Machine shops and inspection rooms need to check small turned, ground and stamped parts without touching them: thread forms, radii, angles and edge distances. They want a benchtop optical comparator. It throws an enlarged shadow of the part on a screen, where the operator compares it with a chart or measures it from edge to edge. The operator must also be able to see the face of a part, and look along the helix of a thread.

One person uses it all day, standing or sitting at the screen, in a room with some dust and oil mist. A hoist sets it on the bench. Heavy work must stay where it is if the power fails. We expect to build 200 a year.

| Need | Target or limit |
|---|---|
| Screen | 14 in (356 mm) clear, for the 14 in charts that shops own |
| Magnification | at least five, including 10×, 20×, 50× and 100×; any change within 5 s, without handling lenses |
| Image error | 0.15% at most |
| Visibility | all magnifications, and part faces at 10× and 20×, readable in a room lit to 300 lx |
| Powered measuring travel | at least 135 mm across, 90 mm up |
| Focusing travel | at least 30 mm |
| Work | 20 kg; shafts to 200 mm long and 75 mm diameter between centres |
| Alignment to a thread's helix | at least 5° each way |
| Reading steps | 0.002 mm and 0.02° or finer, angles over a full circle |
| Space in use, doors shut | 1250 long × 720 wide × 950 mm high |
| Mass | 210 kg at most |
| Supply | 115 V, 800 W at most |
| Gaps closed by the powered vertical travel | at least 25 mm for fingers (ISO 13854) |
| Power failure | 20 kg stays up |

---

## Getting a long light path onto a bench

1. **The beam is horizontal.** A vertical beam must pass through the table, so 20 kg would rest on glass over an opening of at least 135 × 90 mm. With a horizontal beam the work stands on solid iron and the light passes above it.

2. **Two mirrors fold the path.** From turret to screen the light travels about 125 + 336 + 428 = 889 mm. Laid out straight, the machine would be about 1740 mm long and its screen would face away from the operator. A small mirror sends the beam up and a large one sends it forward. At the large mirror the picture is roughly 356 × 461/889 = 185 mm across, or about 272 mm along a 45° plate, as the beam widens, so that mirror is 295 × 215 mm.

3. **The objective is telecentric.** A slightly defocused edge then keeps its size. An entrance doublet, a relay doublet and three doublets in each barrel act as one lens, with a 17 mm stop in the barrel.

4. **A turret carries six barrels.** Five lenses in a row at the same 55 mm pitch would sweep 2 × 220 + 42 = 482 mm, but the webs that hold the mirrors stand 250 mm apart. The turret's largest disc is 183 mm. It turns at 45°/s, and the control takes the shorter way round, so the farthest lens arrives in 4 s; turning one way only, it could need 300/45 = 6.7 s. A sprung roller in a notch sets the position. The pinion has play on its drive dog, so the motor does not fight the notch.

## Holding heavy work still in front of the lens

5. **Load case.** I design for 25 kg. The moving stage is estimated at 47 kg, so the lift carries 72 × 9.81 = 706 N.

6. **An iron column carries both knee and lens tube.** The path from work to lens tube is then short and leaves out bench and sheet metal. The knee runs on two size 15 rails with blocks 80 mm apart. With the focus run out and the table in the middle, the load stands 182 mm from the rail beds: 706 × 182/80/2 = 0.8 kN a block. The knee is a cantilever, so it is of ductile iron; column, focus slide, saddle and table are of grey iron.

7. **A Tr16×2 screw lifts.** A ball screw of 5 mm lead would be driven back by the stage and 20 kg of work with 657 × 0.005/2π × 0.9 = 0.47 N m, and would need a brake. The trapezoidal thread's lead angle is 2.4°, against a friction angle of 5.7° at a friction of 0.10, so it holds by itself. Should friction rise to 0.16, efficiency falls to 20% and lifting needs 706 × 0.002/(2π × 0.2) = 1.1 N m. The gearmotor gives 1.15 × 30/20 = 1.7 N m through the belt.

8. **Crossed-roller ways guide table and focus.** The table's ways are 400 mm long and still overlap by 322 mm at the stops. Between focus slide and table, a saddle turns 6.5° each way on a 12 mm pivot and is clamped by two screws.

## Reading lengths and angles

9. **Glass scales read table and lift, not their screws,** in steps of 0.001 mm. Screw wear and backlash stay out of the reading.

10. **The screen itself turns.** Its ring runs on four acetal rollers with eccentric bushes that take up play. A magnetic band with 600 poles at 60 counts gives 36,000 counts a turn, or 0.01°.

## Light, heat and fingers

11. **Two 150 W halogen lamps.** One makes the shadow. The other lights the part's face through the entrance lens, off a polarising splitter. A quarter-wave window in front of that lens lets light from the part reach the screen, while the lens's own reflections are turned away. Each lamp has a heat filter, moving air and a 90 °C cut-out.

12. **The machine is drawn high enough for fingers.** At the lower stop the knee's underside is 90 − 80 + 16 = 26 mm over the bench. An open door drops the relay that feeds the three motors.

## Making 200 a year

- **Frame:** laser-cut S235 plates, drilled and then welded. Only the column's seat is milled afterwards, 1 mm deep, so one set-up squares the column to the frame.
- **Column, knee, slide, saddle, table:** sand cast with draft and 3 mm of stock, aged, milled; sliding faces ground. Patterns suit this volume, and cores make the column's pockets.
- **Skins and console wall:** laser-cut steel sheet, bent or rolled where the shape needs it, then coated. The hood is 2.5 mm aluminium, rolled, with its seam underneath.
- **Lens tube, cells, barrels:** turned from 6061 and anodised black. Seats that share an axis are cut in one holding where possible.
- **Pedestals, drive blocks, mirror cells:** milled aluminium.
- **Bought:** optics (the barrels' in matched sets), lamps, gearmotors, lead screws, guides, bearings, scales, switches, supplies, hinges, latches and fasteners.

## Order of assembly

1. Weld, relieve, mill and paint the frame; fit feet and console arms.
2. Build the column with rails and lift screw and bolt it on. Add lift motor, belt, relay housing, knee and lens tube.
3. Fit focus ways, screw and slide.
4. Build table and saddle upside down, preload the ways, add the drive, and set the unit on its pivot.
5. Build the turret on its own bed, then shim and shift the bed onto the optical axis.
6. Fit the small mirror, face lamp, electrics and front panels.
7. Mount the console, lamp stand, condenser and lamp house.
8. Lower the hood; fit the large mirror, rear panel, doors and screen. Set the mirrors on a live picture through two hatches, then shut them.

## Check against the brief

The model that follows still lacks the changes asked for here, and must not be released without them.

| Target | Verdict |
|---|---|
| Screen | Met: 356 mm clear; four clips hold charts |
| Magnification | Met: six, from 10× to 100×; 4 s for the farthest, as the control takes the shorter way round |
| Image error | To be tested with the green filter in, at 10× also without it; lenses are ordered to 0.1% distortion. **Missed** in white light at 100×, where the 1.2 mm fringe exceeds 0.15% × 356 = 0.53 mm, so the filter must stay in for measuring, except at 10×, where the fringe is 0.1 mm. The display asked for below must keep to 0.15% too |
| Visibility | **Missed.** Without the green filter an estimated 340 lx at 10×, but 20 at 50× and 5 at 100×; matt metal faces give about 1.5 lx at 10×. Faces and dim powers need a camera in the light path and a bright display, whose place and cost have to be worked out. Would the buyer accept charts on that display? |
| Powered travel | Met: 152 × 102 mm |
| Focusing | Met: 38 mm |
| Work | Sizes met: 240 mm between points, 43 mm centre height. Stiffness under load to be tested |
| Helix | Met: 6.5° each way |
| Reading steps | Met on the glass screen: 0.001 mm, 0.01°. The display needs crosslines that turn, read to 0.02° or finer |
| Space | Met without the display: 1132 × 652 × 852 mm, with the table at its stop and swung. The display's place must keep within the limit |
| Mass | To be weighed: specified at the estimated 186 kg, without camera and display |
| Supply | Met without camera and display: rated 720 W, which leaves them 80 W; lamps, DC supply and mains fan take 300 + 108 + 14 W plus losses |
| Finger gaps | As drawn, 26 mm at the knee, with the cabinet levelled at its drawn height, and 146 − 80 − 40 = 26 mm between helix scale and left arm. Not shown with tolerances, as the knee's underside stays as cast: add them up, and raise the lower stop and switch to suit |
| Power failure | Met: the screw's lead angle of 2.4° is under the friction angle of 5.7° |
| Hoisting | Eye bolt met: rated 400 kg, for 210 kg at most. The yoke's welds, and how level the machine hangs, have to be worked out |
| Dust and oil mist | Open: the cabinet's fan has a foam filter and the ways have wipers, but the console's fan blows unfiltered past its lamp. It needs a filter too, and fouling of the optics a test |
| All-day use | The screen's middle is 566 + 16 = 582 mm over the bench; bench heights for sitting and standing are still to be settled |

Trade-offs I accept, except where I name a change:

- On the glass screen itself, high magnifications need a shaded room, and part faces a dark one. That misses the brief until camera and display are in.
- In white light the picture's rim has a colour fringe, estimated at 0.1 mm at 10× and 1.2 mm at 100×. A green filter screws in against it, but costs light.
- Moving 25 kg across the full travel rolls the knee, an estimated 0.010 mm at the beam, and refocusing over 38 mm shifts the height by an estimated 0.007 mm. The scales see neither, and give in the guide blocks adds to both.
- The gaps under the lift suit fingers, not a whole hand. Lowering, at 185 × 20/30 × 2/60 = 4.1 mm/s, therefore runs only while the joystick is held over, and stops when it springs back. The free hand can still be caught, so knee and helix scale need guards or pressure-sensitive edges, yet to be designed.
- An unlatched door falls onto its strap unless it is held. Each door needs a damped stay instead, whose place, stroke and force have to be worked out from the door's swing and weight.

design.py (build123d, millimetres) builds the pieces and their assembly, and ends with product, the parts list, where each made piece names the folder of its shop programs. Its other words: bodies: what moves as one, the first standing still; joins: how the copies of a body hold; joints: a tree, each at 0 in the pose drawn; stops: copies that meet at the end of a range; couples: gears, screws, belts and cables; followers: pushed along until they touch; springs: their two ends; order: each copy with the way it comes from, and how far; show: about six seconds of the product at work; slings: cloth or cord fast to two bodies; carries: the load of its use; yearly: how many are made in a year; spec: the ratings, loads, sizes and flows of such a product; drives: what moves each axis; tools: tool points with their payload; unit: two parts of one bought reducer or screw; harnesses: wires and cables with their ends, holds and runs, cut to length. Part 1 of 8:

FILE: design.py
"""Benchtop optical comparator with a 14 in screen, a horizontal beam and a six-lens turret.

Light runs along +x, from the lamp house over the table into the cabinet. The machine's datum
lies under the middle of the cabinet's front, 10 below its hem. Pieces that are drilled to each
other share their module's datum, so that each pattern of holes stands once.
"""
from functools import cache
from math import acos, copysign, cos, degrees, hypot, pi, radians, sin, sqrt, tan

from build123d import *


X, Y, Z = Vector(1, 0, 0), Vector(0, 1, 0), Vector(0, 0, 1)
SIDES = (-1, 1)
CUT = Mode.SUBTRACT


def seat(point, way, across=None):
    """A place whose z points along way: out of the work, for a screw."""
    return Location(Plane(point, x_dir=across or (Y if abs(way.X) > 0.99 else X), z_dir=way))


def seats(way, xs, ys, zs):
    return [seat((x, y, z), way) for x in xs for y in ys for z in zs]


def circle(radius, angles, z, way=Z):
    return [Rot(0, 0, angle) * seat((radius, 0, z), way) for angle in angles]


def within(datum, places):
    return [datum * place for place in places]


def raised(places, height):
    return [place * Pos(0, 0, height) for place in places]


def both(half, middle=0):
    return (middle - half, middle + half)


def behind(places, depth):
    """The places on the far side of a wall, facing the other way: for nuts."""
    return [place * FLIP for place in raised(places, -depth)]


FLIP = Rot(180, 0, 0)

# Standard fasteners. Cap screws are of class 12.9. Lock nuts, set screws, mirror studs and the screws of motors, fans, bearing keepers and latch cams get medium thread locker.
PITCH = {3: 0.5, 4: 0.7, 5: 0.8, 6: 1, 8: 1.25, 10: 1.5}
CLEAR = {3: 3.4, 4: 4.5, 5: 5.5, 6: 6.6, 8: 9, 10: 11}
COUNTERBORE = {3: 6.5, 4: 8, 5: 10, 6: 11}
CAP_HEAD = {3: (5.5, 2.5), 4: (7, 3), 5: (8.5, 4), 6: (10, 5), 8: (13, 6)}  # across, key
BUTTON_HEAD = {3: (5.7, 2), 4: (7.6, 2.5), 5: (9.5, 3), 8: (14, 5)}
B608, B7000, B6001 = (8, 22, 7), (10, 26, 8), (12, 28, 8)  # ISO 15: bore, outside, width
SPACER, WASHER_T, NUT_M3, NUT_M4 = 8, 0.8, (3, 5.5, 2.4), (4, 7, 3.2)
CLINCH = {4: (5.4, 7.9, 2), 5: (6.4, 8.7, 2), 6: (8.7, 11, 4)}  # hole, body and its height
RIVET_NUT = {5: (7, 9), 6: (9, 11), 8: (11, 12)}  # hole, and length as set
PRESS = {4: 0.02, 6: 0.015, 8: 0.02, 10: 0.015, 12: 0.03, 16: 0.02}  # a hole is finished so much under its dowel
SLIP, BUSH_OVERSIZE = 0.02, 0.03  # a hole over its dowel or spigot; a sintered bush, as bought, over its H7 hole
PLUG_D, KEY_HOLE_D = 14, 6  # holes for a grease gun and for a hexagon key
FINE, RELIEF = 1, 2  # pitch of the fine threads, width of a thread's undercut
NIPPLE_THREAD, GREASE_DUCT, NIPPLE_WELL, DRILL_POINT = (6, 6.5), (3, 16), 12, 118  # diameters and depths
TICK = 0.3  # width and depth of an engraved line
EDGE_BREAK, FINGER_GIRTH = 0.3, 30  # chamfer or round on the cut edges of panels, plates and castings; length round an opening that takes a finger

# Castings
STOCK, DRAFT, POCKET_DRAFT, CAST_RADIUS, MILL_RADIUS = 3, 1, 2, 3, 6.5

# Cabinet
HALF_WIDTH, LENGTH, HEM_Z = 305, 552, 10
BENCH_Z = -16  # with the arms' feet screwed right in, knee and focus knob end 25 or more over the bench (ISO 13854)
DATUM = Z * -BENCH_Z  # over the bench
FOOT_STEM, ARM_FOOT_STEM, ARM_FOOT_X = (9, 79), (19, 41), -486  # their threads' ends over the bench
SKIN, PLATE, WEB = 1.5, 10, 5
SHOULDER_Z, SHOULDER_SLOPE, SHOULDER_RUN = 400, 26, 115
HINGE_Z, KNUCKLE, KNUCKLES, HINGE_X = 156, 5, 42, (12, 538)
INNER = HALF_WIDTH - SKIN
REAR_X = 540
BASE_Z = (40, 48)
DECK = BASE_Z[1]
SKIM = 1  # the column's seat, on the outside of the front plate, is milled so deep: the only cut in the welded frame
COLUMN_SEAT, SEAT_RADIUS = ((-104, 130), (-10, 324)), 10  # y and z
TURRET_BED, BED_T, BED_SHIM = ((206, 384), (-108, 92), 8), 12, 2  # x, y and corners; shimmed and shifted onto the lens tube's axis
SEAT_Z = DECK + BED_SHIM + BED_T
WELD_PLAY, WIDE_WASHER = 3, (6.6, 22, 2)  # what a weldment may stray; ISO 7094 M6, over a hole that takes this up
WEB_Y = 125
BAR, BAR_Z = 15, (22, 135)
VENT_X, VENT_Z, VENT_D, VENT_PITCH, VENT_ROWS = 206, 232, 10, 12.7, 11
LATCH_RUN, RAIL_RUN, DOOR_SWING = 70, 99, 90
STIFFENER_X, STIFFENER_Z, STIFFENER_LEGS = (27, 525), 305, (45, 20)
STRAP_X, STRAP_Y, STRAP_SECTION, STRAP_LOOP = 440, 291, (15, 1.2), 220  # the loop hangs so low that the strap is taut with the door level
DOOR_SWITCH_SIZE, DOOR_SWITCH_Y, DOOR_SWITCH_GAP, SEAL_SIZE = (36, 26, 13), 280, 3, (15, 11)
BRACE_X, BRACE_TOP, BRACE_LEG = (495, 498), 440, 35
WEB_WINDOWS = ((65, 135), (85, 165), 20), ((165, 440), (85, 185), 25)  # x, z and corners
BELT_SLOT, BELT_GUARD, WIRE_HOLE_X, WIRE_HOLE_D = 40, (84, 9), (55, -468), 25  # the guard's width and depth
ARM_Y, ARM_X, ARM_SECTION = 252, (-498, 250), (60, 30, 3)
EYE_X = 139
FAN_AT, INLET_AT, DATA_AT = (-195, 170), (215, 225), (-195, 88)  # y and z on the rear panel
REAR_OPENING, REAR_LAP = (190, 165), 15  # behind a hatch without wires: the small mirror is set through it with the lamp on
DATA_PINS = [Pos(2.77 * (3 - pin), 1.42) for pin in range(1, 6)] + [Pos(2.77 * (7.5 - pin), -1.42) for pin in range(6, 10)]  # female D-sub 9: from outside, 1 is at the top right
CABLE_D, LOOM_D, SCALE_CABLE_D, SWITCH_CABLE_D, SWITCH_LEAD_H = 5.6, 9, 4.4, 3, 4.4
LEAD_HOLE_D, SHELF_HOLE_D, GLAND_PITCH, TIE_MOUNT, GUARD_T = 10, 18, 1.5, (13, 3.5), 1.6
FAN_PITCH, FAN_T, FILTER_SIZE = {60: 50, 80: 71.5, 120: 105}, 25, (120, 2, 6)  # the filter's side, frame and pad
DUCT_SIZE, DUCT_WALL, DUCT_SLOTS = (240, 25), 1.2, (8, 20)  # the slots' width and pitch

# Hood and screen
SCREEN_Z, SCREEN_D = 566, 356
HOOD_R, HOOD_WALL, HOOD_X, HOOD_OPEN = 230, 2.5, (-6, 574), 55
HOOD_IN = HOOD_R - HOOD_WALL
HOOD_SHIM, YOKE_TIP, YOKE_SEAL = 4, (20, 28), (12, 6, 1.7)  # peeled to suit behind the rear foot; the seal's width, height and squeeze
HATCH_OPENING, HATCH_LAP = 340, 20  # in the hood's back: the large mirror is set through it, with an image on the screen
VISOR_LOW, VISOR_TOP, VISOR_RISE, VISOR_CORNER = -102, -146, 5, 30
GLASS_D, GLASS_T = 368.3, 3.05
GLASS_BED, CLIP_PAD = 1, 0.5
BEZEL_FACE, RING_FACE, RING_R, HUB_R, TRACK_R = 2, 8, 200, 196, 193
ROLLER_D, TYRE_D, TYRE_CORD, TYRE_Z, SPINDLE_BUSH = 24, 20, 3, -23, (5, 25)  # the bush's ends, from the tyre
BAND_R, BAND_Z, BAND_POLES, POLE_COUNTS = (189, 191), (-34.5, -29.5), 600, 60  # the protractor's magnetic ring: 0.01 degree a count
ENCODER_R, ENCODER_SIZE, ENCODER_GAP = 206, (20, 28, 10), 0.5  # its read head
BUSH_D, BUSH_H, ECCENTRIC, SPINDLE_FLAT = 9, 13, 0.5, (38, 46)
ECCENTRIC_FLATS = [((s * 6, s * 7), both(7), (-BUSH_H, -9.5)) for s in SIDES]
TYRE_R = HUB_R + TYRE_D / 2 - 0.4  # the tyre is squeezed 0.4
CLIP_R, CLIP_REACH, CLIP_RISE, CLIP_T = 193, 52, 1.8, 1
CLIP_WASHER, CLIP_WAVE_H = (4.3, 9, 0.5), 0.8  # DIN 137 B: bore, outside and strip; its fitted height, 1 or more when free
CLIP_PIVOT, CLIP_SHOULDER, CLIP_PARKED = 4, CLIP_T + CLIP_WAVE_H, 9  # a chart clip's shoulder screw, and its angle when swung off the glass
CLAMP_THREAD, CLAMP_LENGTH = 8, 16

# Optics
AXIS_Z = 230
# Entrance lens, relay lens and a barrel are one telecentric objective, with its stop in the barrel and no image before the screen's.
# It inverts once and the two mirrors turn up and down back, so the image is upright and side-reversed.
# With barrels and exit cells in the middle of their settings, all six powers are true and sharp on the centres' line.
# Each lens is a cemented doublet: its clear diameter, three radii in the light's order, the first glass's thickness on the axis, and both glasses.
ENTRANCE_LENS, RELAY_LENS = (63.6, (386, 80.8, -164), 3.4, "SF5", "BK7"), (43.6, (131, -678, -588), 4.7, "BK7", "SF5")
POWERS = {  # front, middle and exit lens, bought as a matched set
    "10x": ((21.5, (-33.7, -32.3, -35.55), 4.3, "SK16", "SF6"), (20.5, (33, -71.8, 96.91), 4.1, "BK7", "SF5"), (20, (-23.3, 40.8, -750), 1, "SK16", "SF6")),
    "20x": ((21.5, (33.2, 612, 78.54), 2.9, "SK16", "SF6"), (16.5, (-26.1, -42.3, -163), 1.9, "SK16", "SF6"), (18, (-20.1, 38.3, -94.1), 1, "SK16", "SF6")),
    "31.25x": ((21.5, (32.1, -142, 132), 3.9, "SK16", "SF6"), (15, (-22.1, 74.7, 38.75), 1, "SK16", "SF6"), (16, (-18, 28.8, -118), 1, "SK16", "SF6")),
    "50x": ((21.5, (25.2, -63.5, 110), 4.5, "BK7", "SF5"), (15, (-14.2, -15.7, -347), 1, "SF6", "LAF34"), (10.5, (-13.6, 14.5, 124), 1.4, "SK16", "SF6")),
    "62.5x": ((21.5, (31.8, -74.5, 241), 6.1, "SK16", "SF6"), (13.5, (-23.3, 21.5, 23.17), 1, "LAF34", "SF6"), (10, (-11.6, 12.9, 137), 1.4, "SK16", "SF6")),
    "100x": ((21.5, (25.9, -59.4, 147), 4.6, "BK7", "SF5"), (14.5, (-14.1, -27.1, 115), 1, "SK16", "SF6"), (8, (-6.96, 6.32, 28.82), 1, "SK16", "SF6")),
}
DISTORTION, COATING = 0.1, 0.4  # per cent at most: over the whole screen, and reflected by each face
# Collector and condenser make the profile light parallel; collector and surface lens gather the surface light on the part.
# The splitter polarises the surface light, and turns away what the entrance lens reflects. Only light that has been through
# the quarter-wave window and back passes it, and the window leans so that its own reflection misses the stop.
FOCAL = dict(collector=65, condenser=500, surface=200)
CROWN_GLASS, LENS_LAND = 1.52, 2.2
WINDOW_D, WINDOW_T, WINDOW_LEAN, WINDOW_Z, WINDOW_RING_Z = 64.2, 2, 6, 8, (1, 13)  # from the lens tube's mouth
TUBE_D, LENS_D, LENS_THREAD, LENS_PLAY, ENTRANCE_Z = 76, 68, 70, 0.1, (22, 34)
RELAY_X, RELAY_HALF, RELAY_SPIGOT, TUBE_END, SPLITTER_X, PORT_D = (SKIM, 140), 45, (82, 5), 54, 95, 44
RELAY_WINDOW = both(RELAY_HALF + 3), both(RELAY_HALF + 3, AXIS_Z), 3  # the housing reaches through the front plate to the column's back
WELL_SIDE, WELL_FLOOR, SPLITTER_SIZE, SPLITTER_T = 62, -30, (70, 50), 0.7
TRAP_LENGTH, TRAP_THROAT = 56, (12, 47)  # the light trap's cone ends so wide, so far from its flange
FILTER_THREAD, FILTER_PITCH, FILTER_RING_T = 77, 0.75, 5  #.75
GREEN_D, GREEN_Z = 74, (2, 4)  # the filter glass in its mount
SMALL_LENS_D, SMALL_THREAD, LENS_EDGE, RING_H, RING_SLOT = 48, 50, 6, 5, (2.5, 1.2)
PORT_TUBE_D, PORT_FLANGE_D, COLLAR_D = 54, 69, 82
RELAY_CELL, SURFACE_TUBE, SEAT_DEPTH = 20, 94, 14  # lengths, and a lens's seat under the start of its thread
TURRET_R, TURRET_X, STATIONS = 55, 295, range(0, 360, 60)
HUB_HALF, DISC_T, DISC_BORE, JOURNAL_Z, WAVE_H = 19, 8, 20, 65, 1
INDEX_R, DETENT_R, DETENT_D, DETENT_REACH, DETENT_TAIL, DETENT_FOOT = 85, 87, 10, 60, 25, -18
BARREL_D, BARREL_THREAD, BARREL_Z, BARREL_BAND = 31, 33, (-52, 36), (-38, -14)
ELEMENT_D, RETAINER_THREAD, ELEMENT_Z = 24.9, 27, (-45, -3, 42)  # front, middle and exit lens
EXIT_D, EXIT_BORE, EXIT_EDGE, BARREL_SHOULDER = 23, 21.5, 5, (1, 5)
EXIT_CELL_Z, EXIT_THREAD_Z, BARREL_PILOT, LOCK_H = (11, 49), (27, 42), 18, 4
SLEEVE_BORE, STOP_D, STOP_Z = 22, 17, (5, 6)
GEAR_MODULE, BACKLASH, GEAR_TEETH, PINION_TEETH, PINION_FACE, PINION_ANGLE = 1.5, 0.1, 120, 20, 10, 127.5
DOG_D, DOG_END, DOG_JOURNAL, CIRCLIP_GROOVE = 27, 16.5, 10, (9.6, -1.4, -0.1)  # the groove's floor and flanks
DOG_R, DOG_PIN, DOG_HOLE = 9, 4, 5.5  # the pin's backlash lets the detent, not the motor, set the lens
MIRROR_X, MIRROR_T, PAD_T, CELL_T, BRIDGE_DEPTH = 420, 10, 1, 8, 32
CELL_TOP = -MIRROR_T - PAD_T
SMALL_MIRROR, LARGE_MIRROR = (100, 75), (295, 215)
MIRROR_CLIP_R, CELL_MARGIN = 6, 14
FILAMENT, HOLDER_H, HOLDER_EAR = 38, 10.5, 8  # over the lamp carrier's underside: the filament lies just under this height, its mirror image just over it
LAMP_SETTING, CARRIER_WASHER = 2, (4.3, 14, 2.5)  # each way: the carrier along and across the beam, the glass cells and the reflector up and down
REFLECTOR_D, REFLECTOR_R, CARRIER_BACK, CARRIER_WALL = 24, 20, -27, (38, 62)  # the wall's half width and height
HOT_CELL, HOT_EDGE, HOT_PLAY = (62, 6), 3, 0.2  # a cell's outside and height; its glass's edge, and the room that it has to grow
SHELF_T, SHIELD_X, SHIELD_Y, SHIELD_H, SHIELD_FOOT = 4, (-56, 69.5), (-160, 42), 87, 18  # the surface lamp's box, from its lamp

# Column and knee
COLUMN_X, COLUMN_HALF, COLUMN_Z = -84, 98, (14, 316)
COLUMN_FRONT, COLUMN_WALL, BED_WIDTH, BED_END = -68, 12, 18, 301
COLUMN_RIBS, COLUMN_RIB, COLUMN_CORED = (70, 160, 265), 24, (27, 303)  # heights and width of the ribs between its cored pockets, and their ends
STRIP_X, STRIP_Y = -48, (95, 100)
BED_X, RAIL_Y, RAIL_Z, RAIL_LENGTH = -42, 64, 155, 280  # rail 15
BLOCK_Z, BLOCK_H = (144, 224), 28  # square block 15
KNEE_BACK = BED_X - BLOCK_H
KNEE_FRONT, KNEE_Y, KNEE_Z, LUG_Z = -320, (82, 94), (90, 123), (142, 162)
KNEE_TOP, KNEE_RIM, RIM_END, SEAT_CORNER, DECK_END, FORK_HALF, FORK_SLOT = 246, 133, -113, 10.5, -135, 28, 24.4
COVER_SLOT, NUT_DUCT = (-93, KNEE_BACK - 9), 8  # the column cover's way through the deck; the lift nut's grease hole over its flange
CHEEK_Y, CHEEK_TOP, ROOT_X, ROOT_Y, RIBS_END = 76, 203, -110, 58, -233  # each cheek's inner face and top, and the buttress before it
NOTCH_TOP = 308  # the cover's notches end 36 over the knee at its upper stop, and the column's channel 26 over the blocks (ISO 13854)
SPACER_ROOM = (COVER_SLOT[1] - 1, KNEE_BACK), both(34), (KNEE_Z[0] - 10, 114)  # the knee comes down over the spacers at the cover's foot
LIFT_RANGE, LIFT_X, LIFT_MOTOR_X, LEAD = (-78, 24), -40, 56, 2
OVERRUN, STOP_PIN, FOCUS_PIN = 2, 10, 16  # the switches end the powered travel, and the stop pins stand so far beyond
SWITCH_FACE, SWITCH_TRIP = 9, 2.5  # a switch's sensing spot, from its middle and from its target's edge at the end of travel
LIFT_ENDS = [end + s * OVERRUN for end, s in zip(LIFT_RANGE, SIDES)]
FORK_TIP, FORK_STEP = -17.5, (-27, 154)  # x and z of the step that meets the upper stop
BELT_Z, BELT_PITCH, PULLEY_TEETH = 45.5, 3, (30, 20)  # HTD 3M
BELT_WINDOW = (-COLUMN_WALL - 4, SKIM), both(18), both(8, BELT_Z)
FOCUS_TRAVEL, FOCUS_Y, FOCUS_Z = 38, 108, 116
FOCUS_THREAD, LOCK_THREAD, FOCUS_FLAT = (40, 102), (-7, 0), (-33, -21)  # M10x1, M8x1 and the knob's flat, along the screw

# Stage
STAGE_X, TABLE_TOP, TABLE_SIZE = -205, 216, (152, 483)
TABLE_UNDER, TABLE_HEM, TABLE_LEG, TABLE_BEVEL = 195, 171, 15, 1
SLOT_MOUTH, SLOT_DEPTH, SLOT_ANGLE = 14, 7, 60
TRAVERSE, TABLE_Y = 152, -12
TRAVERSE_REACH = TRAVERSE / 2 + OVERRUN
TRAVERSE_SPEED, LIFT_SPEED = 30, 4  # mm/s
SADDLE_Z, SADDLE_HALF = (148, 158), 235
SLIDE_Z = (134, SADDLE_Z[0])
WIPER_T = 4
SHOULDER_H, SHELF_X, TROUGH_Z, CABLE_GAP, READER_SEAT = 3, -60, 160, (186, 206), (26, 70)
TABLE_WAY = dict(length=400, width=15, height=15, roller=6, pitch=50, screw=5)
FOCUS_WAY = dict(length=120, width=11, height=11, roller=4, pitch=40, screw=4)
LEDGE_Z = TABLE_UNDER - TABLE_WAY["height"]
SLIDE_PAD = KNEE_Y[0] - 2 * FOCUS_WAY["width"]  # the inner rails lie against it
HELIX, HELIX_R, GREASE_R = 6.5, 136, 48
HELIX_SCALE_Y, HELIX_SCALE_HALF, HELIX_STEP = (131, 158, 250), 38, 0.5  # foot, step and end; degrees from tick to tick
HELIX_SCALE_TOP = SADDLE_Z[0] - 0.5
COVER_X, COVER_HALF, COVER_TOP = (-133, -78), 217, 214
FEED_X, FEED_Z, FEED_NUT_Y, FEED_MOTOR_Y = -112, 183, -74, 72
TARGET_ROOM = (FEED_X + 14, -TABLE_SIZE[0] / 2), (FEED_NUT_Y - 11, FEED_NUT_Y + 49), (162, 165)  # under the nut bracket
TARGET_EDGES, NUT_FLANGE, NUT_BRACKET_TOP = (-8, 9.5), 46, 207  # the nut bracket where it passes the switches, its flange's reach, and its top
COVER_WALL = TABLE_SIZE[1] / 2 - TRAVERSE_REACH - 2, TABLE_HEM - 1  # y and z from which the drive cover is shut toward the table: no travel uncovers its inside
BEARING_SPAN, PAIR, KEEPER_T = 20, 2 * B608[2], 3
BEARING_PROUD = 0.4  # a pair of 608 stands so far out of its seat: the keeper, screwed down with 0.3 N m, bears on the outer rings alone
PAIR_SPAN, SPANNER_ROOM = BEARING_SPAN + BEARING_PROUD, 19.5  # from the keeper to the back of the wall; a bore that takes the lock nut's socket
CENTRE_Y, CENTRE_BLOCK, CENTRE_H, CENTRE_D, BLOCK_BEVEL = (-141, 189), (50, 46, 55), 43, 12, 1.5
CENTRE_CHANNEL = (-10, 4), both(CENTRE_BLOCK[1] / 2), (CENTRE_H - CENTRE_D / 2, CENTRE_BLOCK[2])
VEE_ANGLE = 60  # the channel's far wall overhangs the centre, which stays down when its screw is eased
VEE_X = CENTRE_D / 2 / tan(radians(VEE_ANGLE / 2))
CENTRE_PROFILE = [(CENTRE_D / 2 - 1, -40), (CENTRE_D / 2, -39), (CENTRE_D / 2, 45 - (CENTRE_D / 2 - 0.3) / tan(radians(30))), (0.3, 45)]
KNOB_D, KNOB_H, KNOB_BORE, KNOB_RECESS = 50, 20, 6, (22, 9)

# Console, lamp house, panels
CONSOLE_SIZE, CONSOLE_WALL, CONSOLE_LEAN = (128, 592), 2.5, 12
CONSOLE_IN = CONSOLE_SIZE[0] / 2 - CONSOLE_WALL
CONSOLE_STRAIGHT = (CONSOLE_SIZE[1] - CONSOLE_SIZE[0]) / 2
CHASSIS_Z, CHASSIS_HALF = (BASE_Z[0], BASE_Z[0] + 3), 215
CHASSIS_EAR = 55, -28, 10  # y and z of the upper screws in the wall toward the table, and the metal round them
TIE_Y = (-208, -82, 82, 208)
HOUSE_X, HOUSE_R, HOUSE_Z, HOUSE_WALL, STAND_X = (-531, -433), 73, 221, 2, -458
STAND_FOOT = (-479, HOUSE_X[1]), both(50), (CHASSIS_Z[1], CHASSIS_Z[1] + 8)
LINER_X, LINER_Z = (-522, -507), (113, 158)
CELL_D, CELL_FACE = 108, 20
FOLD_BRACKET = 6, 8, 40  # thickness, flange and width
PANEL_T, PANEL_SIZE, PANEL_WINDOW, PANEL_Y, PANEL_Z = 2, (130, 190), (120, 169), 218, 287
KEY_SIZE, BOARD_DEPTH, BOARD_T = (18, 15), 8, 1.6
LONG_DISPLAY, SHORT_DISPLAY = (110, 21), (64, 17)

# Boards, and their sockets in the order of the references: place, nets from pin 1, turn
DRIVE_SIZE, KEYPAD_SIZE, COUNTER_SIZE, BOARD_RADIUS = (134, 100), (96, 100), (116, 166), 2
DC_RAIL, LOGIC_RAIL = ("+24V", "0V"), ("+5V", "0V")
CONSOLE_NETS = (*DC_RAIL, "POLL", "KEYS", "RUN")
LINK_NETS = (*DC_RAIL, "ASK", "COUNTS", None)  # an empty fifth way keeps this 24 V plug out of the counter's four-way sockets, which all carry 5 V
DRIVE_SOCKETS = {
    "supply": ((57, 22), ("+24VIN", "0V", "+24VM", "COIL"), 90),
    **{f"{axis} motor": ((30 * (k - 2), -40), (f"M{k}+", f"M{k}-"), 0) for k, axis in enumerate(("traverse", "lift", "turret"), 1)},
    "lower lift switch": ((-59, -8), (*DC_RAIL, "LOW"), 90), "upper lift switch": ((-59, 5), (*DC_RAIL, "HIGH"), 90),
    "traverse switches": ((-59, -25), (*DC_RAIL, "NEAR", *DC_RAIL, "FAR"), 90),
    "turret switches": ((59, -18), (*DC_RAIL, "DETENT", *DC_RAIL, "HOME"), 90), "selector": ((-59, 23), ("0V", *[f"LENS{k}" for k in range(1, 7)]), 90),
    "console": ((-10, 42), CONSOLE_NETS, 0), "link": ((-34, 0), LINK_NETS, 0),
}
KEYPAD_SOCKETS = {"cabinet": ((-18, 44), CONSOLE_NETS, 0), "fan": ((0, 44), DC_RAIL, 0), "joystick": ((0, -44), (*LOGIC_RAIL, "ACROSS", "UP"), 0)}
COUNTER_SOCKETS = {
    "link": ((-50, 22), LINK_NETS, 90), "encoder": ((-50, 38), (*LOGIC_RAIL, "ANGLE_A", "ANGLE_B"), 90),
    "table scale": ((-50, 6), (*LOGIC_RAIL, "TABLE_A", "TABLE_B"), 90), "lift scale": ((-50, -10), (*LOGIC_RAIL, "LIFT_A", "LIFT_B"), 90),
    "serial": ((50, -2), ("DATA_OUT", "DATA_IN", "0V"), 90), "fan": ((50, -53), DC_RAIL, 90),
}

# Datums of the modules
SHOULDER = Pos(0, -HALF_WIDTH, SHOULDER_Z) * Rot(SHOULDER_SLOPE, 0, 0)  # y runs up the right slope
EITHER_SIDE = [Location(), Pos(LENGTH, 0, 0) * Rot(0, 0, 180)]
HINGES = [Pos(sum(HINGE_X) / 2, s * HALF_WIDTH, HINGE_Z) * Rot(0, 0, 90 + 90 * s) for s in SIDES]
LATCH = SHOULDER * Pos(LENGTH / 2, LATCH_RUN, 0)
LATCHES = [side * LATCH for side in EITHER_SIDE]
LATCH_RAILS = [Pos((PLATE + REAR_X) / 2, 0, 0) * Rot(0, 0, a) * SHOULDER * Pos(0, RAIL_RUN, -SKIN - 0.1 - BAR / 2) for a in (0, 180)]
STRAPS = [Pos(STRAP_X, 0, 0) * Rot(0, 0, a) for a in (0, 180)]
DOOR_SWITCHES = seats(-X, [REAR_X], both(DOOR_SWITCH_Y), [STIFFENER_Z + DOOR_SWITCH_SIZE[2] / 2])
DOOR_MAGNETS = [seat((REAR_X - DOOR_SWITCH_SIZE[2] - DOOR_SWITCH_GAP - DOOR_SWITCH_SIZE[1] / 2, y, STIFFENER_Z), Z, Y) for y in both(DOOR_SWITCH_Y)]
SCREEN = seat((0, 0, SCREEN_Z), -X, -Y)
READOUT, SWITCHES = (seat((-PANEL_T, s * PANEL_Y, PANEL_Z), -X, -Y) for s in SIDES)
LENS_TUBE = seat((COLUMN_X, 0, AXIS_Z), X)
RELAY = Pos(0, 0, AXIS_Z)
SURFACE_PORT, TRAP_PORT = (seat((SPLITTER_X, s * RELAY_HALF, 0), Y * s) for s in SIDES)
RELAY_PORT = seat((RELAY_X[1], 0, 0), X)
RELAY_MOUTH = RELAY * seat((SKIM, 0, 0), X)  # of its seat in the column's back
SPLITTER = Pos(SPLITTER_X, 0, 0) * Rot(0, 0, -45)  # on the plate's back; its coated face looks along -y
PORT_SEATS = raised(within(RELAY, [SURFACE_PORT, RELAY_PORT]), RELAY_CELL - SEAT_DEPTH)
TURRET = seat((TURRET_X, 0, AXIS_Z - TURRET_R), X, Z)
BARRELS = circle(TURRET_R, STATIONS, 0)
PINION = TURRET * Rot(0, 0, PINION_ANGLE) * Pos(GEAR_MODULE * (GEAR_TEETH + PINION_TEETH) / 2, 0, HUB_HALF - 1)
TURRET_MOTOR = seat(PINION.position + X * 22, -X)
PEDESTALS = [Pos(TURRET_X - JOURNAL_Z, 0, SEAT_Z) * Rot(0, 0, 180), Pos(TURRET_X + JOURNAL_Z + WAVE_H, 0, SEAT_Z)]
DETENT = Pos(TURRET_X - HUB_HALF - DISC_T - 12, DETENT_REACH, AXIS_Z - TURRET_R - DETENT_R)  # on the arm's pivot
MIRROR_1 = seat((MIRROR_X, 0, AXIS_Z), (Z - X).normalized(), X + Z) * Pos(6, 0, 0)
MIRROR_2 = seat((MIRROR_X, 0, SCREEN_Z), (-Z - X).normalized(), Z - X) * Pos(27, 0, 0)
MIRRORS = ((MIRROR_1, SMALL_MIRROR), (MIRROR_2, LARGE_MIRROR))
LAMPS = [seat((STAND_X, 0, 120), -X, Z), seat((SPLITTER_X, -200, AXIS_Z - FILAMENT), Z, Y)]  # x is the beam
FOLD = seat((STAND_X - FILAMENT, 0, AXIS_Z), (X - Z).normalized(), X + Z)
CONDENSER = seat((HOUSE_X[1], 0, AXIS_Z), X, Z)
RAILS = [seat((BED_X, s * RAIL_Y, RAIL_Z), -X, Z) for s in SIDES]
BLOCKS = [seat((BED_X, s * RAIL_Y, z), -X, Z) for s in SIDES for z in BLOCK_Z]
LIFT_SCREW = Pos(LIFT_X, 0, COLUMN_Z[0])  # under its bearings
LIFT_MOTOR = seat((LIFT_MOTOR_X, 0, DECK + SPACER + 4), -Z)
LIFT_SCALE = seat((SKIM, 115, 140), X, Y)
LIFT_READER = LIFT_SCALE * Pos(0, -sum(LIFT_RANGE) / 2, 0)
FOCUS_SCREW = seat((KNEE_FRONT - BEARING_PROUD, FOCUS_Y, FOCUS_Z), X)
STAGE = Pos(STAGE_X, 0, 0)
TABLE = STAGE * Pos(0, TABLE_Y, 0)
FOCUS_NUT = Pos(-47, FOCUS_Y, FOCUS_Z)
FOCUS_WAYS = [Rot(0, 0, a) * Pos(0, FOCUS_WAY["width"] - KNEE_Y[0], (KNEE_Z[1] + SLIDE_Z[0]) / 2) for a in (0, 180)]
WAY_X = TABLE_SIZE[0] / 2 - TABLE_LEG - TABLE_WAY["width"]
TABLE_WAYS = [Rot(0, 0, a) * Pos(0, -WAY_X, TABLE_UNDER - TABLE_WAY["height"] / 2) * Rot(0, 180, 0) for a in (-90, 90)]
FEED_BLOCK_Y = 2 - COVER_HALF
FEED_SCREW = seat((FEED_X, FEED_BLOCK_Y, FEED_Z), Y)
FEED_MOTOR = seat((FEED_X, FEED_MOTOR_Y, FEED_Z), -Y)
FEED_MOUTH, FOCUS_MOUTH, LIFT_MOUTH = FEED_SCREW * Pos(0, 0, PAIR_SPAN), FOCUS_SCREW * FLIP, LIFT_SCREW * FLIP  # where the keepers meet the bearings
HELIX_MARK = seat((0, SADDLE_HALF, SADDLE_Z[0] + 3.5), Y, -Z)
HELIX_TICKS = [(Rot(0, 0, 90 + k * HELIX_STEP) * Pos(SADDLE_HALF, 0, HELIX_SCALE_TOP), 6 if k % 2 else 9 if k % 10 else 12)
               for k in range(-round(HELIX / HELIX_STEP), round(HELIX / HELIX_STEP) + 1)]
FIXTURES = [TABLE * Pos(0, y, TABLE_TOP) for y in CENTRE_Y]
CONSOLE = Pos(-492, 0, 120) * Rot(0, -CONSOLE_LEAN, 0)  # on its rim
DESK = CONSOLE * Pos(0, 0, -1)
TRAY = Pos(0, 210, DECK + SPACER + 3)  # on its top

# What stands on the terminal plate
TERMINAL_PLATE, TERMINAL_PLATE_SIZE = seat((280, WEB_Y + WEB + SPACER + 3, 240), Y), (264, 190)  # on its face; y runs down
TERMINAL_SIZE, FUSE_SIZE, RELAY_SIZE, MODULE_SIZE, END_STOP_SIZE = (6.2, 48, 47), (8.2, 60, 56), (16, 76, 66), (36, 76, 60), (9.5, 46, 35)
TERMINAL_PITCH, ENTRY_H, ENTRY_D, BRIDGE_Y = 6.5, 20, 3.5, both(4)
POWER_NETS = ("L1", "N", "PE", "L1", "N", "PE", "L1", "N", "SURFACE", "AC0", "PE", "PROFILE", "AC0", "AC0")
DOOR_NETS = ("BOTH_SHUT", "LEFT_SHUT", "LEFT_SHUT")
TERMINAL_NETS = POWER_NETS + DOOR_NETS
TERMINALS = [TERMINAL_PLATE * Pos(first - TERMINAL_PITCH * k, 0) for first, nets in ((80, POWER_NETS), (-81.5, DOOR_NETS)) for k in range(len(nets))]
BRIDGES = [TERMINALS[TERMINAL_NETS.index(net)] * Pos(0, BRIDGE_Y[net == "N"], TERMINAL_SIZE[2]) for net in ("L1", "N", "AC0", "LEFT_SHUT")]
*FUSES, DIMMER_MODULE, STOP_RELAY, DOOR_FUSE = (TERMINAL_PLATE * Pos(x, 0) for x in (-12, -20.5, -43, -69.5, -102))
END_STOPS = [TERMINAL_PLATE * Pos(x, 0) for x in (88, -111)]
MODULE_POLES, RELAY_POLES, RELAY_TIERS = range(12, -13, -6), both(4), (12, ENTRY_H)
WINDING_POLES, SUPPLY_POLES = seats(Z, (30, 20, 10, -10, -20, -30), [35], [96]), seats(Z, (50, 40, 30, -20, -30, -40, -50), [43], [18])

# What holds the cables
LOOM_GLAND, *SCALE_GLANDS = (seat((0, y, z), -X) for y, z in ((182, 62), (152, 62), (235, 115)))
LOOM_RELIEF, SCALE_RELIEF = seats(-X, [COVER_X[0]], [195], (195, 166))
DUCTS = [TERMINAL_PLATE * Pos(0, y) for y in both(80)] + [seat((PLATE, 0, 125), X, Y)]  # over and under the rail, and across the front
ARM_GROMMET, CHASSIS_GROMMET, LAMP_GROMMET = Pos(WIRE_HOLE_X[0], ARM_Y, DECK), Pos(WIRE_HOLE_X[1], ARM_Y, CHASSIS_Z[1]), Pos(-42, 0)
CABLE_CLIPS = [seat((405, 30, DECK), Z, Y), *seats(Y, (330, 235), [WEB_Y + WEB], [80]), *seats(-X, [REAR_X], (-40, 105), [66]), seat((470, WEB_Y + WEB, 160), Y)]
CABLE_CLIP_HOLE, CABLE_CLIP_EYE = Pos(0, 10, 2), (0, 0, CABLE_D / 2 + 1)
TIES = {  # by the piece that the mount is stuck to; x runs along the cable
    "Base plate": {"detent": seat((235, 108, DECK), Z, -X), **{f"data {k}": seat((x, -215, DECK), Z) for k, x in enumerate(range(85, 326, 120), 1)}},
    "Front plate": {"signals": seat((PLATE, 150, 125), X, Y), "profile": seat((PLATE, 205, 178), X, Y), "data": seat((PLATE, -245, 165), X, -Z),
                    **{f"selector {k}": seat((PLATE, 290, z), X, -Z) for k, z in enumerate((330, 250, 170), 1)}, "readout": seat((PLATE, -150, 125), X, -Y),
                    "counter": seat((PLATE, -195, 190), X, Z)},
    "Rear plate": {f"interlock {k}": seat((REAR_X, y, 280), -X, way) for k, (y, way) in enumerate(((-150, Y), (-10, Y), (110, Y), (200, -Y)), 1)},
    "Web-2": {name: seat((x, WEB_Y + WEB, z), Y, -X) for name, x, z in (("rear", 445, 312), ("doors", 445, 335), ("lamps 1", 122, 184), ("lamps 2", 60, 178))},
    "Terminal plate": {"control": TERMINAL_PLATE * seat((-120, -55, 0), Z, -X)},
    "Lamp shelf": {"shelf": seat((135, -160, LAMPS[1].position.Z - SHELF_T), -Z, -Y)},
    "Fan plate": {"lamp fan": LAMPS[1] * seat((SHIELD_X[0] - 9, -5, SKIN), Z, Y)},
    "Relay housing": {f"relay {k}": seat((115, y, AXIS_Z - RELAY_HALF), -Z, -Y) for k, y in enumerate((36, -36), 1)},
    "Pedestal-1": {"home": seat((TURRET_X - JOURNAL_Z - 16, 0, 125), -X, Y)},
    "Saddle": {**{f"saddle {k}": STAGE * seat((x, y, SADDLE_Z[1]), Z, Y) for k, (x, y) in enumerate(((-68, -100), (-68, -20), (-70, 75), (-87, 135)), 1)},
               **{f"trough {k}": STAGE * seat((-14, y, TROUGH_Z), Z, Y) for k, y in enumerate((80, 155), 1)}, "gap": STAGE * seat((-48, sum(CABLE_GAP) / 2, TROUGH_Z), Z, -X)},
    "Console chassis": {name: seat((x, y, CHASSIS_Z[1]), Z, -Y) for name, x, y in (("console 1", -525, 175), ("console 2", -525, 80), ("console 3", -525, -15), ("lamp 1", -495, 195),
                                                                                  ("lamp 2", -511, 85), ("fan 1", -488, 70), ("fan 2", -488, -40))},
    "Hood former-1": {"former": SCREEN * Rot(0, 0, 306) * seat((214, 0, -2 * PLATE), -Z, -Y)},
}
TIE_MOUNTS = {name: place for row in TIES.values() for name, place in row.items()}
EDGE_CLIPS = {name: seat((x, WEB_Y + WEB / 2, WEB_WINDOWS[0][1][way.Z < 0]), way, Y)  # on the edges of the left web's windows
              for name, x, way in (("lamp", 92, -Z), ("lift", 110, -Z), ("switches", 195, Z), ("turret", 405, Z))}

# What stands on the screen's bezel and ring
ROLLERS = circle(TRACK_R + ROLLER_D / 2, (45, 135, 225, 315), -PLATE)
SPINDLE, ENCODER = circle(TYRE_R, (257,), TYRE_Z) + circle(ENCODER_R, (340,), sum(BAND_Z) / 2)
SCREEN_CLAMP = circle(RING_R + 10, (289,), RING_FACE)[0]
GLASS_CLIPS = circle(CLIP_R, (60, 180, 240, 305), RING_FACE)
CHART_CLIPS = circle(CLIP_R, (355, 85, 150, 265), RING_FACE)
CLIP_SWINGS = [(-36, 150), (-36, 150), (-36, 197), (-152, 150)]  # from the hood or the screen knob to a peg
CHART_PEGS = circle(CLIP_R, range(80, 360, 90), RING_FACE)  # their heads centre an overlay chart
INDEX_MARKS = circle(CLIP_R, (210,), RING_FACE) + circle(RING_R + 8, (210,), RING_FACE)
INDEX_LINE = [(Pos(-6, 0, 1), 9.5)]
PARKED = Rot(0, 0, CLIP_PARKED)

# What stands in the panels
DISPLAYS = [Pos(0, 29), Pos(0, 4)]
ANGLE_DISPLAY = Pos(0, 73)
READOUT_KEYS = [Pos(x + (k - 1.5) * 20.5, y) for x, y in ((0, 53), (0, -40), (-16, -67)) for k in range(4)]
SEND_KEY = Pos(44, -68)
SELECTOR, PILOT, DIMMER = Pos(-8, 70), Pos(-44, 70), Pos(43, 48)
SELECTOR_TICKS = [(SELECTOR * Rot(0, 0, 90) * place, 4) for place in circle(15.5, STATIONS, 0)]
ROCKERS = [Pos(0, y) for y in (10, -26, -62)]
JOYSTICK = Pos(2, -240)
KEYPAD = Pos(4, -145)
PAD_KEYS = [KEYPAD * Pos((k - 1.5) * 17.5, (row - 1.5) * 23) * Rot(0, 0, 90) for row in range(4) for k in range(4)]
CONSOLE_FAN = Pos(-476, 140, CHASSIS_Z[1])
CABINET_FAN = seat((REAR_X + PLATE, *FAN_AT), -X)
LAMP_FAN = seat((SHIELD_X[0], SPLITTER_X - VENT_X, SHIELD_H / 2), -X)  # behind the right door's vent
FILTER = CABINET_FAN * Pos(0, 0, -SKIN) * FLIP
INLET, DATA_SOCKET = (seat((REAR_X + PLATE + SKIN, *at), X) for at in (INLET_AT, DATA_AT))
TRANSFORMER, SUPPLY, DRIVE_BOARD = Pos(430, 0), Pos(285, 0), Pos(130, 0)
KNOBS = [STAGE * FEED_SCREW * Pos(0, 0, -6) * Rot(0, 0, 180) * FLIP, FOCUS_SCREW * Pos(0, 0, -18) * FLIP]
DIMMER_KNOB = SWITCHES * DIMMER * Pos(0, 0, 1)
DIMMER_KNOB_H = 37
FROM_THE_SPOT = Pos(SWITCH_FACE, 0)  # a switch's x runs from its sensing spot to its lead
LIFT_LIMITS = [seat((-PLATE, -22, z + end + s * SWITCH_TRIP), -X, Z * -s) * FROM_THE_SPOT for z, end, s in zip(LUG_Z, LIFT_RANGE, SIDES)]
FEED_LIMITS = [seat((-88, FEED_NUT_Y + edge + s * (TRAVERSE / 2 + SWITCH_TRIP), SADDLE_Z[1]), Z, Y) * FROM_THE_SPOT for edge, s in zip(TARGET_EDGES, SIDES)]
DETENT_SWITCH = seat((5, -50, DETENT_FOOT), Z, Y)
HOME_SWITCH = seat((0, 0, AXIS_Z - TURRET_R - 29 - SEAT_Z), -X) * FROM_THE_SPOT
HOME_FLAG = Pos(-29, 0, -HUB_HALF - 39)
TURRET_AXIS = seat((0, 0, AXIS_Z - TURRET_R - SEAT_Z), X)  # in a pedestal
DETENT_PIVOT, DETENT_ROLLER, SPRING_SEAT = seat((0, 0, 0), X), seat((9.9, -DETENT_REACH, 0), X), Pos(5, -DETENT_REACH - DETENT_TAIL)
SPRING_Z, SPRING_LENGTH = -22, 17
DOG_PIN_SEAT = Pos(-DOG_R, 0, DOG_END)
CLAMP_HOLES = [seat((0, 0, z), -X) for z in (24, CENTRE_H)]  # in a centre block: for its slot bolt and its centre
LIFT_DUCT = seat((LIFT_X - FORK_SLOT / 2, 0, LUG_Z[0] + NUT_DUCT), (Z - X).normalized(), Y)
LIFT_NIPPLE, FEED_NIPPLE, FOCUS_NIPPLE = LIFT_DUCT * Pos(0, 0, 12), seat((FEED_X - 15, FEED_NUT_Y, FEED_Z + 11), -X), seat((0, 0, -17), -Z)
LIFT_PLUG = seat((COLUMN_X, 0, 103), -X)  # on the lift nipple's axis with the knee right down
FEED_PLUG = seat((COVER_X[0], FEED_NUT_Y, FEED_NIPPLE.position.Z), -X)  # on the traverse nipple's axis with the table in the middle
CUT_OUT = seat((40, -44, 46), -X, Z)  # on a lamp bracket's ear
LEAD_HOLES = [place * Pos(34, 0) for place in LIFT_LIMITS]  # the lift switches' leads go into the cabinet here


def way_holes(way, side, z, direction):
    """The row of screws in one rail of a crossed-roller way."""
    count = way["length"] // way["pitch"]
    return seats(direction, [(k - (count - 1) / 2) * way["pitch"] for k in range(count)], [side * way["width"] * 0.6], [z])


def way_screws(places, way, side, z):
    return [place * hole for place in places for hole in way_holes(way, side, z, Z)]


def way_ends(way):
    """The ends of an outer rail: z along the way, x toward the other rail."""
    return [seat((s * way["length"] / 2, 0, 0), X * s, Y) for s in SIDES]


def wiper_screw(way):
    return Pos(-way["width"] * 0.6, 0, WIPER_T)


def mirror_studs(size):
    return [Pos(size[0] * u, size[1] * v, CELL_TOP) for u, v in ((-0.3, -0.35), (-0.3, 0.35), (0.3, 0))]


def mirror_pads(size):
    return [Pos(size[0] * u, size[1] * v, CELL_TOP) for u, v in ((0.35, -0.36), (0.35, 0.36), (-0.35, 0))]


def mirror_ledges(size):
    """The large mirror hangs face down, and stands with its lower edge on two more clips."""
    return seats(Z, [-size[0] / 2 - MIRROR_CLIP_R], both(60), [CELL_TOP]) if size == LARGE_MIRROR else []


def mirror_clips(size):
    return seats(Z, both(size[0] * 0.35), both(size[1] / 2 + MIRROR_CLIP_R + 0.1), [CELL_TOP]) + mirror_ledges(size)


def on_each(datums, places):
    return [datum * place for datum in datums for place in places]


# Patterns of screws, each under its head and from its module's datum
SKIRT_SCREWS = seats(-Y, (17, 281, 545), [-HALF_WIDTH], BAR_Z)
REAR_SCREWS = seats(X, [REAR_X + PLATE + SKIN], (-275, 0, 275), (62, 283))
REAR_HATCH = seat((REAR_X + PLATE + SKIN, 0, 172.5), X)
REAR_HATCH_SCREWS = seats(Z, both((REAR_OPENING[0] + REAR_LAP) / 2), both(70), [SKIN])
REAR_HATCH_NUTS = within(REAR_HATCH, behind(REAR_HATCH_SCREWS, 2 * SKIN))
ARM_SCREWS = seats(Z, (30, 130, 230), both(ARM_Y), [DECK])
FEET = seats(Z, [40], both(180), [DECK]) + seats(Z, [515], both(280), [DECK])
ARM_FEET = seats(-Z, [ARM_FOOT_X], both(ARM_Y), [HEM_Z])
HOOD_BACK = SCREEN * Pos(0, 0, -HOOD_X[1])
HATCH_SCREWS = circle((HATCH_OPENING + HATCH_LAP) / 2, range(0, 360, 60), -SKIN, -Z)
HATCH_NUTS = behind(HATCH_SCREWS, SKIN + HOOD_WALL)
FOOT_HOLES = seats(-Z, (-75, -30, 30, 75), [-263], [-2 * PLATE])
FORMER_SCREWS = raised(FOOT_HOLES, WIDE_WASHER[2])
FORMERS = [SCREEN, Pos(REAR_X + PLATE - HOOD_SHIM, 0, 0) * Rot(0, 0, 180) * SCREEN]
BOND_SCREW = seat((499, -HALF_WIDTH, 290), -Y)

BOND_SCREWS = [*on_each(EITHER_SIDE, [BOND_SCREW]), seat((REAR_X + PLATE + SKIN, 165, 255), X)]  # both doors and the rear panel
STRAP_EYES = [SHOULDER * seat((0, RAIL_RUN, -SKIN - 0.1 - BAR), -Z), seat((0, -STRAP_Y, STIFFENER_Z - SKIN), -Z)]  # under the latch rail, and under the stiffener's root
STRAP_SCREWS = raised(on_each(STRAPS, STRAP_EYES), STRAP_SECTION[1] + WASHER_T)
DOOR_SWITCH_SCREWS = seats(Z, both(11), [0], [7])
STIFFENER_NUTS = [nut for strap, magnet in zip(STRAPS, DOOR_MAGNETS) for nut in behind([strap * STRAP_EYES[1], *within(magnet, raised(DOOR_SWITCH_SCREWS, -7))], SKIN)]
BELT_GUARD_SCREWS = seats(-Z, (24, 70), both(BELT_GUARD[0] / 2 - 7), [BASE_Z[0] - 1])
BEZEL_SCREWS = circle(215, range(0, 360, 60), BEZEL_FACE)
MARK_SCREWS = seats(Z, [-1], both(18), [1])
ROLLER_SCREW = seat((0, ECCENTRIC, -BUSH_H), -Z)
ENCODER_FEET = seats(-Z, [0], both(27), [-PLATE - ENCODER.position.Z - SKIN])
ENCODER_SCREWS = seats(Z, [0], both(8), [ENCODER_SIZE[2] / 2 + SKIN])
COLUMN_SCREWS = seats(X, [PLATE], both(80), COLUMN_RIBS)
COLUMN_DOWELS = seats(X, [PLATE], [-RAIL_Y], (COLUMN_RIBS[-1], COLUMN_RIBS[0]))  # the first stands in a hole of the front plate, the second in a slot toward it
COLUMN_SLOT = both(4 + SLIP / 2, -RAIL_Y), both(5, COLUMN_DOWELS[1].position.Z), 3  # y, z and corners
KEEPER_SCREWS, LIFT_KEEPER_SCREWS = (seats(Z, both(half), both(half), [KEEPER_T]) for half in (11.5, 15))
RAIL_HOLES = seats(Z, range(-120, 121, 60), [0], [9.7])
BLOCK_HOLES = seats(Z, both(13), both(13), [BLOCK_H])
KNEE_SCREWS = raised(on_each(BLOCKS, BLOCK_HOLES), 4.7)
STRIP_SCREWS = [seat((-62, s * STRIP_Y[1], z), Y * s) for s in SIDES for z in (52, 155, 258)]
COLUMN_COVER_SCREWS = seats(Z, [-57], both(40), [COLUMN_Z[1] + 2])
COVER_FOOT_SCREWS = seats(-X, [COLUMN_X], both(22), [24])  # through spacers into the column's bearing boss
LIFT_NUT_SCREWS = seats(Z, [LIFT_X], both(17), [LUG_Z[1]])
LIFT_STOPS = seats(-X, [-1], [23], [z + end + s * STOP_PIN / 2 for z, end, s in zip((LUG_Z[0], FORK_STEP[1]), LIFT_ENDS, SIDES)])
MOTOR_HOLES = circle(14, (45, 135, 225, 315), 0)
MOTOR_PLATE_SCREWS = seats(Z, both(18, LIFT_MOTOR_X), both(54), [DECK + SPACER + 4])
SWITCH_SCREWS = seats(Z, (0, 9), [0], [3])
SCALE_SCREWS = seats(-Z, [0], both(119), [-8])
READER_SCREWS = seats(-Z, [0], both(22), [SADDLE_Z[0] + 4])
READER_SIDE_HOLES = seats(X, [9], both(12), [-28])
READER_ARM_SCREWS = seats(Y, (-124, -108), [KNEE_Y[1] + 2], [116])
FOCUS_RAIL_SCREWS = way_screws(FOCUS_WAYS, FOCUS_WAY, -1, 0.8)
SLIDE_SCREWS = way_screws(FOCUS_WAYS, FOCUS_WAY, 1, 13.5)
FOCUS_PRELOAD_SCREWS = seats(Y, [k * FOCUS_WAY["pitch"] for k in (-1, 0, 1)], [KNEE_Y[0] + 10], [FOCUS_WAYS[0].position.Z])
FOCUS_NUT_SCREWS = seats(Z, [0], both(7), [SLIDE_Z[1] - 5 - FOCUS_Z])
FOCUS_STOP, STOP_SLOT_Z = Pos(0, 30, KNEE_Z[1] - 12), SLIDE_Z[0] + 5
TOOLING_HOLES = seats(Z, both(45, STAGE_X), both(40), [KNEE_Z[1]])  # the knee is screwed down by them for milling; they drain its deck
HELIX_CLAMPS = circle(HELIX_R, (270, 90), SLIDE_Z[0], -Z)
HELIX_SCALE_SCREWS = seats(-Z, both(32), [HELIX_SCALE_Y[0] + 7], [SLIDE_Z[0] - SKIN])
TABLE_RAIL_SCREWS = way_screws(TABLE_WAYS, TABLE_WAY, -1, 1.8)
SADDLE_SCREWS = way_screws(TABLE_WAYS, TABLE_WAY, 1, 32.5)
PRELOAD_SCREWS = seats(X, [TABLE_SIZE[0] / 2 - TABLE_LEG + 12], range(-175, 176, TABLE_WAY["pitch"]), [TABLE_UNDER - 7.5])
TABLE_KEY_HOLES, FOCUS_KEY_HOLES = TABLE_RAIL_SCREWS[8:], FOCUS_RAIL_SCREWS[3:]  # a key locks the preloaded rails through them, at mid travel
STOP_SCREWS = [seat((0, s * SADDLE_HALF, 165), Y * s) for s in SIDES]
TABLE_STOPS = seats(-Z, [0], both(SADDLE_HALF - 27 - TRAVERSE_REACH), [TABLE_UNDER + 8])  # they keep the table on its ways while its nut is off
FEED_STOPS = seats(Z, [FEED_X + 8], [FEED_NUT_Y + face + s * (TRAVERSE_REACH + STOP_PIN / 2) for face, s in zip((-8, 14), SIDES)], [SADDLE_Z[0]])
FEED_BLOCK_SCREWS = seats(-Z, (FEED_X, FEED_X + 24), (FEED_BLOCK_Y + BEARING_SPAN / 2, FEED_MOTOR_Y - 6), [SADDLE_Z[0] + 5])
NUT_BRACKET_SCREWS = seats(-X, [-TABLE_SIZE[0] / 2 - 8], both(9, FEED_NUT_Y + 31), [201])
FEED_NUT = seat((FEED_X, FEED_NUT_Y + 8, FEED_Z), -Y)
FEED_NUT_SCREWS = seats(Y, [FEED_X], [FEED_NUT_Y + 14], both(16, FEED_Z))
COUPLING_SCREWS = [seat((7.5, 0, 17), X), seat((-8.5, 0, 30), -X)]
DRIVE_COVER_SCREWS = seats(-X, [COVER_X[0]], (FEED_BLOCK_Y + BEARING_SPAN / 2, FEED_MOTOR_Y - 6), [202]) + seats(-X, [COVER_X[0]], (-170, 0, 170), [153])
RELAY_SCREWS = seats(-X, [-PLATE], both(36), both(36))
TUBE_SCREWS = seats(Z, (22, 42), [0], [TUBE_D / 2 + 6])
LID_SCREWS = seats(Z, both(28, SPLITTER_X), both(38), [RELAY_HALF + 2])
SPLITTER_SCREWS = seats(Z, both(10), [13], [RELAY_HALF + 2])
PORT_SCREWS = circle(30.5, (45, 135, 225, 315), 5)
DISC_SCREWS = [seat((18 * cos(radians(a)), 18 * sin(radians(a)), s * (HUB_HALF + DISC_T)), Z * s) for s in SIDES for a in (30, 150, 270)]
DISC_DOWELS = [seat((0, 18, s * (HUB_HALF + DISC_T)), Z * s) for s in SIDES]
PEDESTAL_SCREWS, PEDESTAL_DOWELS = (seats(Z, [8], both(half), [15]) for half in (45, 60))  # one dowel in a hole, one in a slot toward it
DETENT_SCREWS = seats(Z, [-8], (-85, -25), [DETENT_FOOT])
BED_HOLES = seats(Z, (222, 369), [80], [SEAT_Z]) + seats(Z, [275], [-96], [SEAT_Z])
TURRET_BRACKET_SCREWS = seats(Z, [TURRET_MOTOR.position.X - 32], both(13, TURRET_MOTOR.position.Y), [SEAT_Z + 3 + 1])
CUT_OUT_SCREWS = seats(Z, both(12), [0], [0.5])
LAMP_BRACKET_SCREWS, CARRIER_HOLES = seats(Z, [28], both(21), [2]), seats(Z, [9], both(22), [2])
CARRIER_SCREWS = raised(CARRIER_HOLES, CARRIER_WASHER[2])
REFLECTOR = seat((CARRIER_BACK, 0, FILAMENT), X, Z)
HOLDER_SCREWS = seats(Z, [0], both(11), [2 + HOLDER_EAR])
SHIELD_SCREWS = seats(Z, [-20], (SHIELD_Y[0] - 10, SHIELD_Y[1] + 10), [1])
FAN_PLATE_SCREWS = seats(Z, [SHIELD_X[0] - 9], (-58, 25), [SKIN])
HEAT_FILTER = seat((42, 0, FILAMENT), X)
COLLECTORS = on_each(LAMPS, [HEAT_FILTER * Pos(0, 0, HOT_CELL[1]) * Rot(0, 0, 90)])
HOT_CELLS = on_each(LAMPS, [HEAT_FILTER]) + COLLECTORS
HOT_CELL_SCREWS = circle(HOT_CELL[0] / 2 - 3.5, (45, 225, 135, 315), -2, -Z)  # two for the first cell, two through it for the second
CELL_SCREWS = circle(48, (0, 180), CELL_FACE + SPACER + FILTER_RING_T)
CHASSIS_SCREWS = seats(Z, both(21, WIRE_HOLE_X[1]), both(ARM_Y), [CHASSIS_Z[1]])
